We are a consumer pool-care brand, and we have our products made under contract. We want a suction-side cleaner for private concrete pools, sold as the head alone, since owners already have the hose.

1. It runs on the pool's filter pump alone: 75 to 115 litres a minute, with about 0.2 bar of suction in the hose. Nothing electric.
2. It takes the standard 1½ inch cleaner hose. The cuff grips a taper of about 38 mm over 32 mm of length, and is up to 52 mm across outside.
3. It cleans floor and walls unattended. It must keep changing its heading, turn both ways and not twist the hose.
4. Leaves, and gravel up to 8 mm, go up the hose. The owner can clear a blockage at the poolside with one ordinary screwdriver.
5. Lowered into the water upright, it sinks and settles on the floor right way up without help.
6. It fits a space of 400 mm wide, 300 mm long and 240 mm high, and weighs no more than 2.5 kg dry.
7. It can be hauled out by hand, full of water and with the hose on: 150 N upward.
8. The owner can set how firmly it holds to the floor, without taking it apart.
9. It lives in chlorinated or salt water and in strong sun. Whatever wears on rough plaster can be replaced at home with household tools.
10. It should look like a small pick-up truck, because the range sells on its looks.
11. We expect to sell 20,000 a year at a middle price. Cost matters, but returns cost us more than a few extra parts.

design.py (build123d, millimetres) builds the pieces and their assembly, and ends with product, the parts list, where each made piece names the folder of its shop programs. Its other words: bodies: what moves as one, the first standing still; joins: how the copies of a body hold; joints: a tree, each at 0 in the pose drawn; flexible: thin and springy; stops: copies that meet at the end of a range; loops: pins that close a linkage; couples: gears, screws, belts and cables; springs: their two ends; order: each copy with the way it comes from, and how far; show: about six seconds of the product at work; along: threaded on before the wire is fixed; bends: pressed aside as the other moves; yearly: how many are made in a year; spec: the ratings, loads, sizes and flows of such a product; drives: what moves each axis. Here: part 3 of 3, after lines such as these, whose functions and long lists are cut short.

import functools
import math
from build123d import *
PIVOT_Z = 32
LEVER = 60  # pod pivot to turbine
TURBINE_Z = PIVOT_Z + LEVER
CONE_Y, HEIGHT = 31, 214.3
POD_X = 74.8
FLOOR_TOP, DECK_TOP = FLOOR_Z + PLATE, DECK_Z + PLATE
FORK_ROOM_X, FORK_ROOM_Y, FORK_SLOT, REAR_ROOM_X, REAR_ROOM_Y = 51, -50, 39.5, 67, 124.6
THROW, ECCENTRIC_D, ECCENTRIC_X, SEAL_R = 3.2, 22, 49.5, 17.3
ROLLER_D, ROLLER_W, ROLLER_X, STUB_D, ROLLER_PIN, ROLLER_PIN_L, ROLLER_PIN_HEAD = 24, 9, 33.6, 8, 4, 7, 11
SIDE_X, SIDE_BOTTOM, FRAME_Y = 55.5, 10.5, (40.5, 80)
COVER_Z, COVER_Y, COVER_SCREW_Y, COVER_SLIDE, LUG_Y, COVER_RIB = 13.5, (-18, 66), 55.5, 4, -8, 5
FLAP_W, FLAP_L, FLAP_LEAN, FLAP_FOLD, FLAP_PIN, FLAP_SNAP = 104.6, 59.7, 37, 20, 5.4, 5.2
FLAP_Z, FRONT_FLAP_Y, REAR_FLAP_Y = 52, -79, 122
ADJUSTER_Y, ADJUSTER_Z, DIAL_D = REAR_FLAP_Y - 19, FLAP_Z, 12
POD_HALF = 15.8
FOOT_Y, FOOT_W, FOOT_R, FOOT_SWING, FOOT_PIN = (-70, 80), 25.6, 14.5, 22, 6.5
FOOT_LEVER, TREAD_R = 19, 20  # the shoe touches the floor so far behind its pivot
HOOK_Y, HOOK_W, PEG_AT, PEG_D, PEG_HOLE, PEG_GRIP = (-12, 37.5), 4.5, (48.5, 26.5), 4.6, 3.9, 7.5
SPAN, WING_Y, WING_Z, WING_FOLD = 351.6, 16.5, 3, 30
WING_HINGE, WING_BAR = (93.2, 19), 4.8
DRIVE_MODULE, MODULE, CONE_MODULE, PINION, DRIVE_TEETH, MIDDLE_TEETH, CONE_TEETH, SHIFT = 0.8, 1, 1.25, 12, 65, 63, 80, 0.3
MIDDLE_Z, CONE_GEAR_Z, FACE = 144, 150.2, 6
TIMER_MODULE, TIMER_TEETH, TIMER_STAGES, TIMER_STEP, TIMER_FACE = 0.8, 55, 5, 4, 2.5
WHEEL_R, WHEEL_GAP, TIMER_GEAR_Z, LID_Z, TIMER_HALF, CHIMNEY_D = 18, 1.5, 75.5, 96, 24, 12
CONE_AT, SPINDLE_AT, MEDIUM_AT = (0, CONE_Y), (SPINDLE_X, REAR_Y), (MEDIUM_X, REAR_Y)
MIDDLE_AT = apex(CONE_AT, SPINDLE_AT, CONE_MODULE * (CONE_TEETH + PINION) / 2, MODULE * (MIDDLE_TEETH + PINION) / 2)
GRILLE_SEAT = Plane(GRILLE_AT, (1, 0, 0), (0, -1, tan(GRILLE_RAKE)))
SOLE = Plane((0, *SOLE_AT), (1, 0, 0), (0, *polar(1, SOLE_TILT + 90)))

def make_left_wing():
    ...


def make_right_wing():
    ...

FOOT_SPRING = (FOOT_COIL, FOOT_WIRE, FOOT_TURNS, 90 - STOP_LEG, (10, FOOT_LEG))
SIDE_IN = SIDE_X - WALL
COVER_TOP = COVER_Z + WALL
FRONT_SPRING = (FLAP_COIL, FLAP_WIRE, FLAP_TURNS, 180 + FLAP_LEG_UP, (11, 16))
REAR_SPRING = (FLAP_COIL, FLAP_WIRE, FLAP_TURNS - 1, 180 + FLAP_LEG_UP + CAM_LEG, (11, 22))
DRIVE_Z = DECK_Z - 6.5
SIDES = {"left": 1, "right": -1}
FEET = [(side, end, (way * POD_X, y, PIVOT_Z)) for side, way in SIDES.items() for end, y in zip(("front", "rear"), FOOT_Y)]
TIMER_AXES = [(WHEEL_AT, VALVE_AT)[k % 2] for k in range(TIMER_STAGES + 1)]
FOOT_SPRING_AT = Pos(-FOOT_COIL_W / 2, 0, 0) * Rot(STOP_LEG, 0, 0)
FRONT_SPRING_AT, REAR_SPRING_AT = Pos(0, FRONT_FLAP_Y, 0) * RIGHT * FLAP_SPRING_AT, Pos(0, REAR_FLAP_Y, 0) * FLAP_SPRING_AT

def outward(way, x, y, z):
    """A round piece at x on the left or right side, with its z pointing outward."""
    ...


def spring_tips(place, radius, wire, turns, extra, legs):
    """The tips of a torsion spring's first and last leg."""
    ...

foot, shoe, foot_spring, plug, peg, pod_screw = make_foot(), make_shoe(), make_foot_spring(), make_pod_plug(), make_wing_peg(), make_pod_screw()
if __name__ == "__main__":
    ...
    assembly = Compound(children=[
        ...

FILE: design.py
        *[outward(way, POD_X + POD_HALF, *PEG_AT) * peg for way in (1, -1)],  # Wing peg
        Location() * make_left_wing(),  # Left wing-1
        Location() * make_right_wing(),  # Right wing-1
    ])


def moulded(material, finish, *names):
    return {name: {"folder": name.lower().replace(" ", "_").replace("-", "_"), "material": material, "finish": finish} for name in names}


def copies(name, *numbers):
    return [f"{name}-{n}" for n in numbers]


def hinge(name, on, at, axis, **words):
    return {"name": name, "type": "hinge", "on": on, "moves": name, "at": list(at), "axis": list(axis), **words}


def put(names, way, travel, **words):
    return {"put": [names] if isinstance(names, str) else names, "from": list(way), "travel": travel, **words}


X, UP, DOWN = (1, 0, 0), (0, 0, 1), (0, 0, -1)
GREY, BLACK, ACETAL = "#b9b9b9 plastic", "#303030 plastic", "acetal (POM)"
STAINLESS = {"material": "stainless steel 316", "finish": "stainless steel"}
BEARING = {"bought": "pool turbine ball bearing 12 x 28 x 8, acetal rings, glass balls, keyed", "material": ACETAL, "finish": "black plastic"}
TIMER_BODIES = ["timer wheel", *(f"timer gear {k}" for k in range(1, TIMER_STAGES)), "valve"]
TIMER_COPIES = ["Timer wheel-1", *copies("Timer gear", *range(1, TIMER_STAGES)), "Timer output gear-1"]
POD_ROCK = round(math.degrees(math.asin(THROW / LEVER)), 2)


def fork_steps(n, way):
    inward = (-way, 0, 0)
    return {"group": f"fork {n}", "steps": [{"put": [f"A-frame-{n}"]}, put(copies("Fork roller", 2 * n - 1, 2 * n), inward, 12), put(copies("Roller pin", 2 * n - 1, 2 * n), inward, 18)]}

def pod_steps(n, side, way):
    """The feet go onto the half toward -x, whose posts wind their springs: the inner one on the left, the outer one on the right."""
    out, feet, (first, last) = (way, 0, 0), (2 * n - 1, 2 * n), [f"{side.title()} pod {half}-1" for half in ("inner", "outer")][::way]
    return [*[{"group": f"foot {k}", "steps": [{"put": [f"Foot-{k}"]}, put(f"Shoe-{k}", SOLE.z_dir * -1, 10), put(f"Foot spring-{k}", (0, 1, 0), 30)]} for k in feet],
            {"group": f"{side} pod", "steps": [{"put": [first]}, *[put(f"@foot {k}", X, 30) for k in feet], put(last, X, 20)]},
            put(f"@{side} pod", out, 20), put(f"Pod washer-{n}", out, 25), put(f"Pod screw-{n}", out, 45),
            {"put": [f"{side.title()} wing-1"], "path": [[-1.2 * way, 0, 0], [0, 0, 18], [40 * way, 0, 0]]}, put([f"Pod plug-{n}", f"Wing peg-{n}"], out, 15)]


def walking(step):
    """An eighth of a turbine turn. A foot that its pod presses down leans back and so pushes the cleaner on; meanwhile the cone steers, and flaps and wings ride over a ridge."""
    turn, ridge = 45 * step, lambda at: max(0, 1 - abs(step - at) / 4)
    rock = {side: way * POD_ROCK * math.sin(math.radians(turn)) for side, way in SIDES.items()}
    feet = {f"{side} {end} foot": round(min(max(-rock[side] * (y + FOOT_LEVER) / FOOT_LEVER, 0), FOOT_SWING), 1) for side, end, (_, y, _) in FEET}
    riding = {"front flap": FLAP_FOLD * ridge(8), "left wing": 20 * ridge(13), "right wing": 20 * ridge(13), "rear flap": FLAP_FOLD * ridge(18)}
    return {"move": {"main turbine": turn, "cone": 7.5 * step, "valve": 0.6 * step, **feet, **riding}, "seconds": 0.25, "steady": True}


product = {
    "name": "StarzTruck suction-side pool cleaner",
    "yearly": 20000,
    "pieces": {
        **moulded("ASA", GREY, "Top shell"),
        **moulded("ASA", "#484848 plastic", "Handle", "Grille"),
        **moulded("PP", BLACK, "Bumper", "Rear screen", "Flap"),
        **moulded("ABS", BLACK, "Upper middle body", "Lower middle body", "Lower body", "Access cover", "Left pod outer", "Left pod inner", "Right pod outer", "Right pod inner"),
        **moulded("ABS", "light grey plastic", "Turbine case", "Timer case", "Timer lid"),
        **moulded("copolyester", "clear", "Cone gear"),
        **moulded(ACETAL, "white plastic", "Cone bushing", "Intermediate gear", "Spindle gear", "Drive gear", "Medium turbine", "Timer wheel", "Timer gear", "Timer output gear", "Valve ring", "Valve disc"),
        **moulded("HDPE", "white plastic", "Spindle bushing"),
        **moulded(ACETAL, "#2aa5b0 plastic", "Saddle base", "Saddle cap", "A-frame bushing", "Flap adjuster"),
        **moulded(ACETAL, BLACK, "Main turbine", "Fork roller", "Foot", "Wing peg"),
        **moulded("PP-GF30", "light grey plastic", "A-frame"),
        **moulded("HDPE", BLACK, "Pod plug"),
        **moulded("TPU", "#383838 plastic", "Left wing", "Right wing"),
        **moulded("TPU", "#999999 plastic", "Shoe"),
        **moulded("foam", "white plastic", "Float"),
        # Hard-drawn spring wire, of the same grade as the screws against chlorine and salt
        **{name: {"folder": name.lower().replace(" ", "_"), **STAINLESS, "flexible": True} for name in ("Foot spring", "Front flap spring", "Rear flap spring")},
        "Roller pin": {"folder": "roller_pin", **STAINLESS},
        **{name: {"bought": "TAPPING 4.2x16", **STAINLESS} for name in ("Handle screw", "Shell screw", "Case screw", "Body screw", "Saddle screw")},
        "Cover screw": {"bought": "TAPPING 4.2x22", **STAINLESS},
        "Bumper screw": {"bought": "TAPPING 4.2x13", **STAINLESS},
        "Long screw": {"bought": "TAPPING 4.2x45", **STAINLESS},
        "Spindle screw": {"bought": "TAPPING 2.9x9.5", **STAINLESS},
        "Pod screw": {"bought": "hexagon washer-head tapping screw No. 10 x 1 inch", **STAINLESS, "grams": 4.3, "threads": [{"male": True, "d": 4.8, "pitch": -1.6, "from": [0, 0, 0], "to": [0, 0, -25]}]},
        "Pod washer": {"bought": "ISO7089 M5", **STAINLESS},
        **{name: {"bought": "ISO7089 M4", **STAINLESS} for name in ("Saddle washer", "Handle washer")},
        "Cover clip": {"bought": "push-on retaining washer 4.2 x 7.5", **STAINLESS, "grams": 0.2},
        "Intermediate shaft": {"bought": "dowel pin 4 x 20, knurled for 6 at one end", **STAINLESS, "grams": 2},
        "Turbine axle": {"bought": "dowel pin 3 x 28, knurled for 4.5 at one end", **STAINLESS, "grams": 1.6},
        "Timer shaft": {"bought": "dowel pin 3 x 32, knurled for 4.5 at one end", **STAINLESS, "grams": 1.8},
        "Bearing outer ring": {**BEARING, "grams": 4},
        "Bearing inner ring": {**BEARING, "grams": 1.3},
    },
    "bodies": {
        "frame": ["Lower middle body-1"],
        "main turbine": ["Main turbine-1", *copies("Bearing inner ring", 1, 2)],
        **{f"{side} pod": [f"A-frame-{n}", f"{side.title()} pod outer-1", f"{side.title()} pod inner-1", f"Pod washer-{n}", f"Pod screw-{n}", f"Pod plug-{n}", f"Wing peg-{n}",
                           *[f"{name}-{k}" for name in ("Fork roller", "Roller pin", "Foot spring") for k in (2 * n - 1, 2 * n)]] for n, side in enumerate(SIDES, 1)},
        **{f"{side} {end} foot": [f"Foot-{n}", f"Shoe-{n}"] for n, (side, end, _) in enumerate(FEET, 1)},
        **{f"{side} wing": [f"{side.title()} wing-1"] for side in SIDES},
        "front flap": ["Flap-1"], "rear flap": ["Flap-2"], "flap adjuster": ["Flap adjuster-1"],
        "cone": ["Cone gear-1"], "intermediate gear": ["Intermediate gear-1"], "spindle": ["Drive gear-1", "Spindle gear-1", "Spindle screw-1"], "medium turbine": ["Medium turbine-1"],
        **{body: [copy] for body, copy in zip(TIMER_BODIES[:-1], TIMER_COPIES)},
        "valve": ["Timer output gear-1", "Valve ring-1", "Valve disc-1"],
    },
    "joins": [
        ["Grille-1", "Top shell-1", "snap"],
        ["Cover clip-1", "Cover screw-1", "press"],
        *[[name, "Upper middle body-1", "press"] for name in ("Intermediate shaft-1", "Cone bushing-1", "Spindle bushing-1")],
        *[[name, "Lower body-1", "snap"] for name in copies("Flap", 1, 2)],
        ["Turbine axle-1", "Turbine case-1", "press"],
        *[[name, "Timer case-1", "press"] for name in copies("Timer shaft", 1, 2)],
        *[[f"Bearing inner ring-{n}", "Main turbine-1", "press"] for n in (1, 2)],  # a light push fit: shoulders and seats trap the bearings
        *[[f"Roller pin-{n}", f"A-frame-{(n + 1) // 2}", "press"] for n in range(1, 5)],
        *[[f"Shoe-{n}", f"Foot-{n}", "snap"] for n in range(1, 5)],
        *[[f"{side.title()} pod outer-1", f"{side.title()} pod inner-1", "weld"] for side in SIDES],
        *[[f"{name}-{n}", f"{side.title()} pod outer-1", "snap"] for n, side in enumerate(SIDES, 1) for name in ("Pod plug", "Wing peg")],
    ],
    "joints": [
        hinge("main turbine", "frame", (0, 0, TURBINE_Z), X),
        *[hinge(f"{side} pod", "frame", (way * SIDE_X, 0, PIVOT_Z), X, range=[-POD_ROCK, POD_ROCK]) for side, way in SIDES.items()],
        *[hinge(f"{side} {end} foot", f"{side} pod", at, X, range=[0, FOOT_SWING]) for side, end, at in FEET],
        *[hinge(f"{side} wing", f"{side} pod", (way * WING_HINGE[0], WING_Y, WING_HINGE[1]), (0, -way, 0), range=[0, WING_FOLD], holds_by="load") for side, way in SIDES.items()],
        hinge("front flap", "frame", (0, FRONT_FLAP_Y, FLAP_Z), X, range=[0, FLAP_FOLD]),
        hinge("rear flap", "frame", (0, REAR_FLAP_Y, FLAP_Z), (-1, 0, 0), range=[0, FLAP_FOLD]),
        hinge("flap adjuster", "frame", (SIDE_IN, ADJUSTER_Y, ADJUSTER_Z), X, holds_by=["Rear flap spring-1", "Flap adjuster-1"]),
        hinge("cone", "frame", (*CONE_AT, CONE_GEAR_Z - 4), UP),
        hinge("intermediate gear", "frame", (*MIDDLE_AT, MIDDLE_Z + 5), UP),
        hinge("spindle", "frame", (*SPINDLE_AT, DECK_TOP), UP),
        hinge("medium turbine", "frame", (*MEDIUM_AT, DRIVE_Z), UP),
        *[hinge(body, "frame", (*at, TIMER_GEAR_Z + k * TIMER_STEP), UP) for k, (body, at) in enumerate(zip(TIMER_BODIES, TIMER_AXES))],
    ],
    "loops": [{"between": [f"{side} pod", "main turbine"], "at": [way * (ROLLER_X + ROLLER_W / 2), 0, TURBINE_Z + way * THROW], "axis": list(X), "type": "slot", "along": list(UP)} for side, way in SIDES.items()],
    # The power runs from each turbine to its slow end; the gears are listed from that end backward
    "couples": [
        {"follows": "intermediate gear", "drive": "cone", "ratio": -CONE_TEETH / PINION, "between": ["Intermediate gear-1", "Cone gear-1"]},
        {"follows": "spindle", "drive": "intermediate gear", "ratio": -MIDDLE_TEETH / PINION, "between": ["Spindle gear-1", "Intermediate gear-1"]},
        {"follows": "medium turbine", "drive": "spindle", "ratio": -DRIVE_TEETH / PINION, "between": ["Medium turbine-1", "Drive gear-1"]},
        *[{"follows": TIMER_BODIES[k], "drive": TIMER_BODIES[k + 1], "ratio": -TIMER_TEETH / PINION, "between": TIMER_COPIES[k:k + 2]} for k in reversed(range(TIMER_STAGES))],
    ],
    "stops": [
        *[{"joint": f"{side} {end} foot", "at": at, "between": [f"Foot-{n}", f"{side.title()} pod outer-1"]} for n, (side, end, _) in enumerate(FEET, 1) for at in (0, FOOT_SWING)],
        *[{"joint": f"{side} wing", "at": at, "between": [f"{side.title()} wing-1", other]} for n, side in enumerate(SIDES, 1) for at, other in ((0, f"{side.title()} pod outer-1"), (WING_FOLD, f"Wing peg-{n}"))],
        *[{"joint": f"{end} flap", "at": at, "between": [f"Flap-{n}", other]} for n, end in enumerate(("front", "rear"), 1) for at, other in ((0, "Bumper-1"), (FLAP_FOLD, "Lower middle body-1"))],
    ],
    "springs": [
        *[{"copy": f"Foot spring-{n}", "from": [f"{side} pod", tips[0]], "to": [f"{side} {end} foot", tips[1]]}
          for n, (side, end, at) in enumerate(FEET, 1) for tips in [spring_tips(Pos(*at) * FOOT_SPRING_AT, *FOOT_SPRING)]],
        *[{"copy": f"{end.title()} flap spring-1", "from": ["frame", tips[1]], "to": [f"{end} flap", tips[0]]}
          for end, tips in (("front", spring_tips(FRONT_SPRING_AT, *FRONT_SPRING)), ("rear", spring_tips(REAR_SPRING_AT, *REAR_SPRING)))],
    ],
    "bends": [["Rear flap spring-1", "Flap adjuster-1"]],  # the cam winds the coil by up to 8 degrees rather than bending the leg
    # Nothing is electric: the pool's filter pump draws 95 l/min through the hose, and three water turbines are the only motors.
    # Torque is flow x (jet speed - vane speed) x radius, times the gearing; peak is the stalled value, or less.
    #   cone: 0.155 l/s at 2.1 m/s on 23.5 mm, through 190 to 1 at an efficiency of 0.55; scrubbing the shoes asks 0.6 x 5 N x 106 mm = 0.32 N m, and the hose's side pull 0.09
    #   valve: 0.035 l/s at 2.3 m/s on 14.5 mm, through 2023 to 1; the disc asks 0.01 N m, and its clutch slips at the peak
    "drives": [
        {"joint": "main turbine", "by": ["Lower middle body-1", "Main turbine-1"], "rated": 0.06, "peak": 0.09, "speed": 1440},
        {"joint": "cone", "by": ["Turbine case-1", "Medium turbine-1"], "rated": 0.44, "peak": 0.79, "speed": 12},
        {"joint": "valve", "by": ["Timer case-1", "Timer wheel-1"], "rated": 0.2, "peak": 0.3, "speed": 2},
    ],
    # All is built upright, so that what is only trapped lies in its seat by its weight until the next piece closes over it
    "order": [
        {"group": "shell", "steps": [{"put": ["Top shell-1"]}, put("Handle-1", UP, 10), put(copies("Handle washer", 1, 2), DOWN, 110), put(copies("Handle screw", 1, 2), DOWN, 125), put("Grille-1", GRILLE_SEAT.z_dir, 20)]},
        {"group": "steering turbine", "steps": [{"put": ["Turbine case-1"]}, put("Turbine axle-1", UP, 25), put("Medium turbine-1", UP, 30)]},
        {"group": "upper body", "steps": [
            {"put": ["Upper middle body-1"]},
            put(["Cone bushing-1", "Spindle bushing-1", "Intermediate shaft-1"], UP, 25),
            put("Drive gear-1", DOWN, 65), put("Spindle gear-1", UP, 15), put("Spindle screw-1", UP, 15),
            put("Intermediate gear-1", UP, 20), put("Cone gear-1", UP, 25), put(copies("Float", 1, 2), UP, 20),
            put("@shell", UP, 160), put(copies("Shell screw", 1, 2, 3, 4), DOWN, 95),
            put("@steering turbine", DOWN, 80), put(copies("Case screw", 1, 2), DOWN, 95)]},
        {"group": "timer", "steps": [{"put": ["Timer case-1"]}, put(copies("Timer shaft", 1, 2), UP, 35), *[put(name, UP, 35) for name in TIMER_COPIES],
                                     put("Timer lid-1", UP, 35), put("Valve ring-1", UP, 15), put("Valve disc-1", UP, 12)]},
        {"group": "turbine", "steps": [{"put": ["Main turbine-1"]}, *[put([f"Bearing inner ring-{n}", f"Bearing outer ring-{n}"], (way, 0, 0), 12) for n, way in ((1, 1), (2, -1))]]},
        {"put": ["Lower middle body-1"]}, put("@timer", UP, 55), put("@turbine", UP, 80), put("Rear screen-1", UP, 50),
        put("@upper body", UP, 80), put(copies("Long screw", 1, 2), DOWN, 50),
        put("Bumper-1", DOWN, 40), put(copies("Bumper screw", 1, 2, 3, 4), DOWN, 20),
        fork_steps(1, 1), fork_steps(2, -1),
        *[{"group": f"{end} flap", "steps": [{"put": [f"Flap-{n}"]}, put(f"{end.title()} flap spring-1", (way, 0, 0), 15)]} for n, end, way in ((1, "front", -1), (2, "rear", 1))],
        {"group": "lower body", "steps": [
            {"put": ["Lower body-1"]}, put("Saddle base-1", UP, 40),
            *[{"put": [f"@fork {n}"], "path": [[-15 * way, 0, 0], [0, 0, 2.5], [-5 * way, 0, 0], [0, 0, 45]]} for n, way in ((1, 1), (2, -1))],
            put("A-frame bushing-1", X, 20), put("A-frame bushing-2", (-1, 0, 0), 20),
            put("Saddle cap-1", UP, 75), put("Saddle washer-1", UP, 75), put("Saddle screw-1", UP, 90),
            {"put": ["@front flap"], "path": [[0, 0, 14.3], [0, -10, 0], [0, -42, 56]]}, {"put": ["@rear flap"], "path": [[0, 0, 11], [0, 60, 0]]},
            put("Flap adjuster-1", (-1, 0, 0), 8)]},
        put("@lower body", DOWN, 60), put(copies("Body screw", 1, 2, 3, 4), DOWN, 65),
        put("Cover clip-1", DOWN, 30), {"put": ["Access cover-1"], "path": [[0, COVER_SLIDE + 0.2, 0], [0, 0, -60]]}, put("Cover screw-1", DOWN, 25),
        *pod_steps(1, "left", 1), *pod_steps(2, "right", -1),
    ],
    "show": [walking(step) for step in range(1, 25)],
    "spec": {
        "size": [SPAN, None, HEIGHT], "grams": 2200,
        # Through the throat, and through the rear screen to the steering; 0.2 bar is the suction in the hose, of which the cleaner takes a quarter
        "flows": [{"of": "water", "bar": 0.2, "in": mouth, "out": [0, CONE_Y, HEIGHT - 3], "bore": bore_d} for mouth, bore_d in (([0, CONE_Y, COVER_TOP], 12), ([0, REAR_ROOM_Y - 3, LID_Z + 6], 3))],
        "loads": [{"on": "Handle-1", "newtons": 150, "way": list(UP)}],  # hauled out full of water, with its hose
    },
}
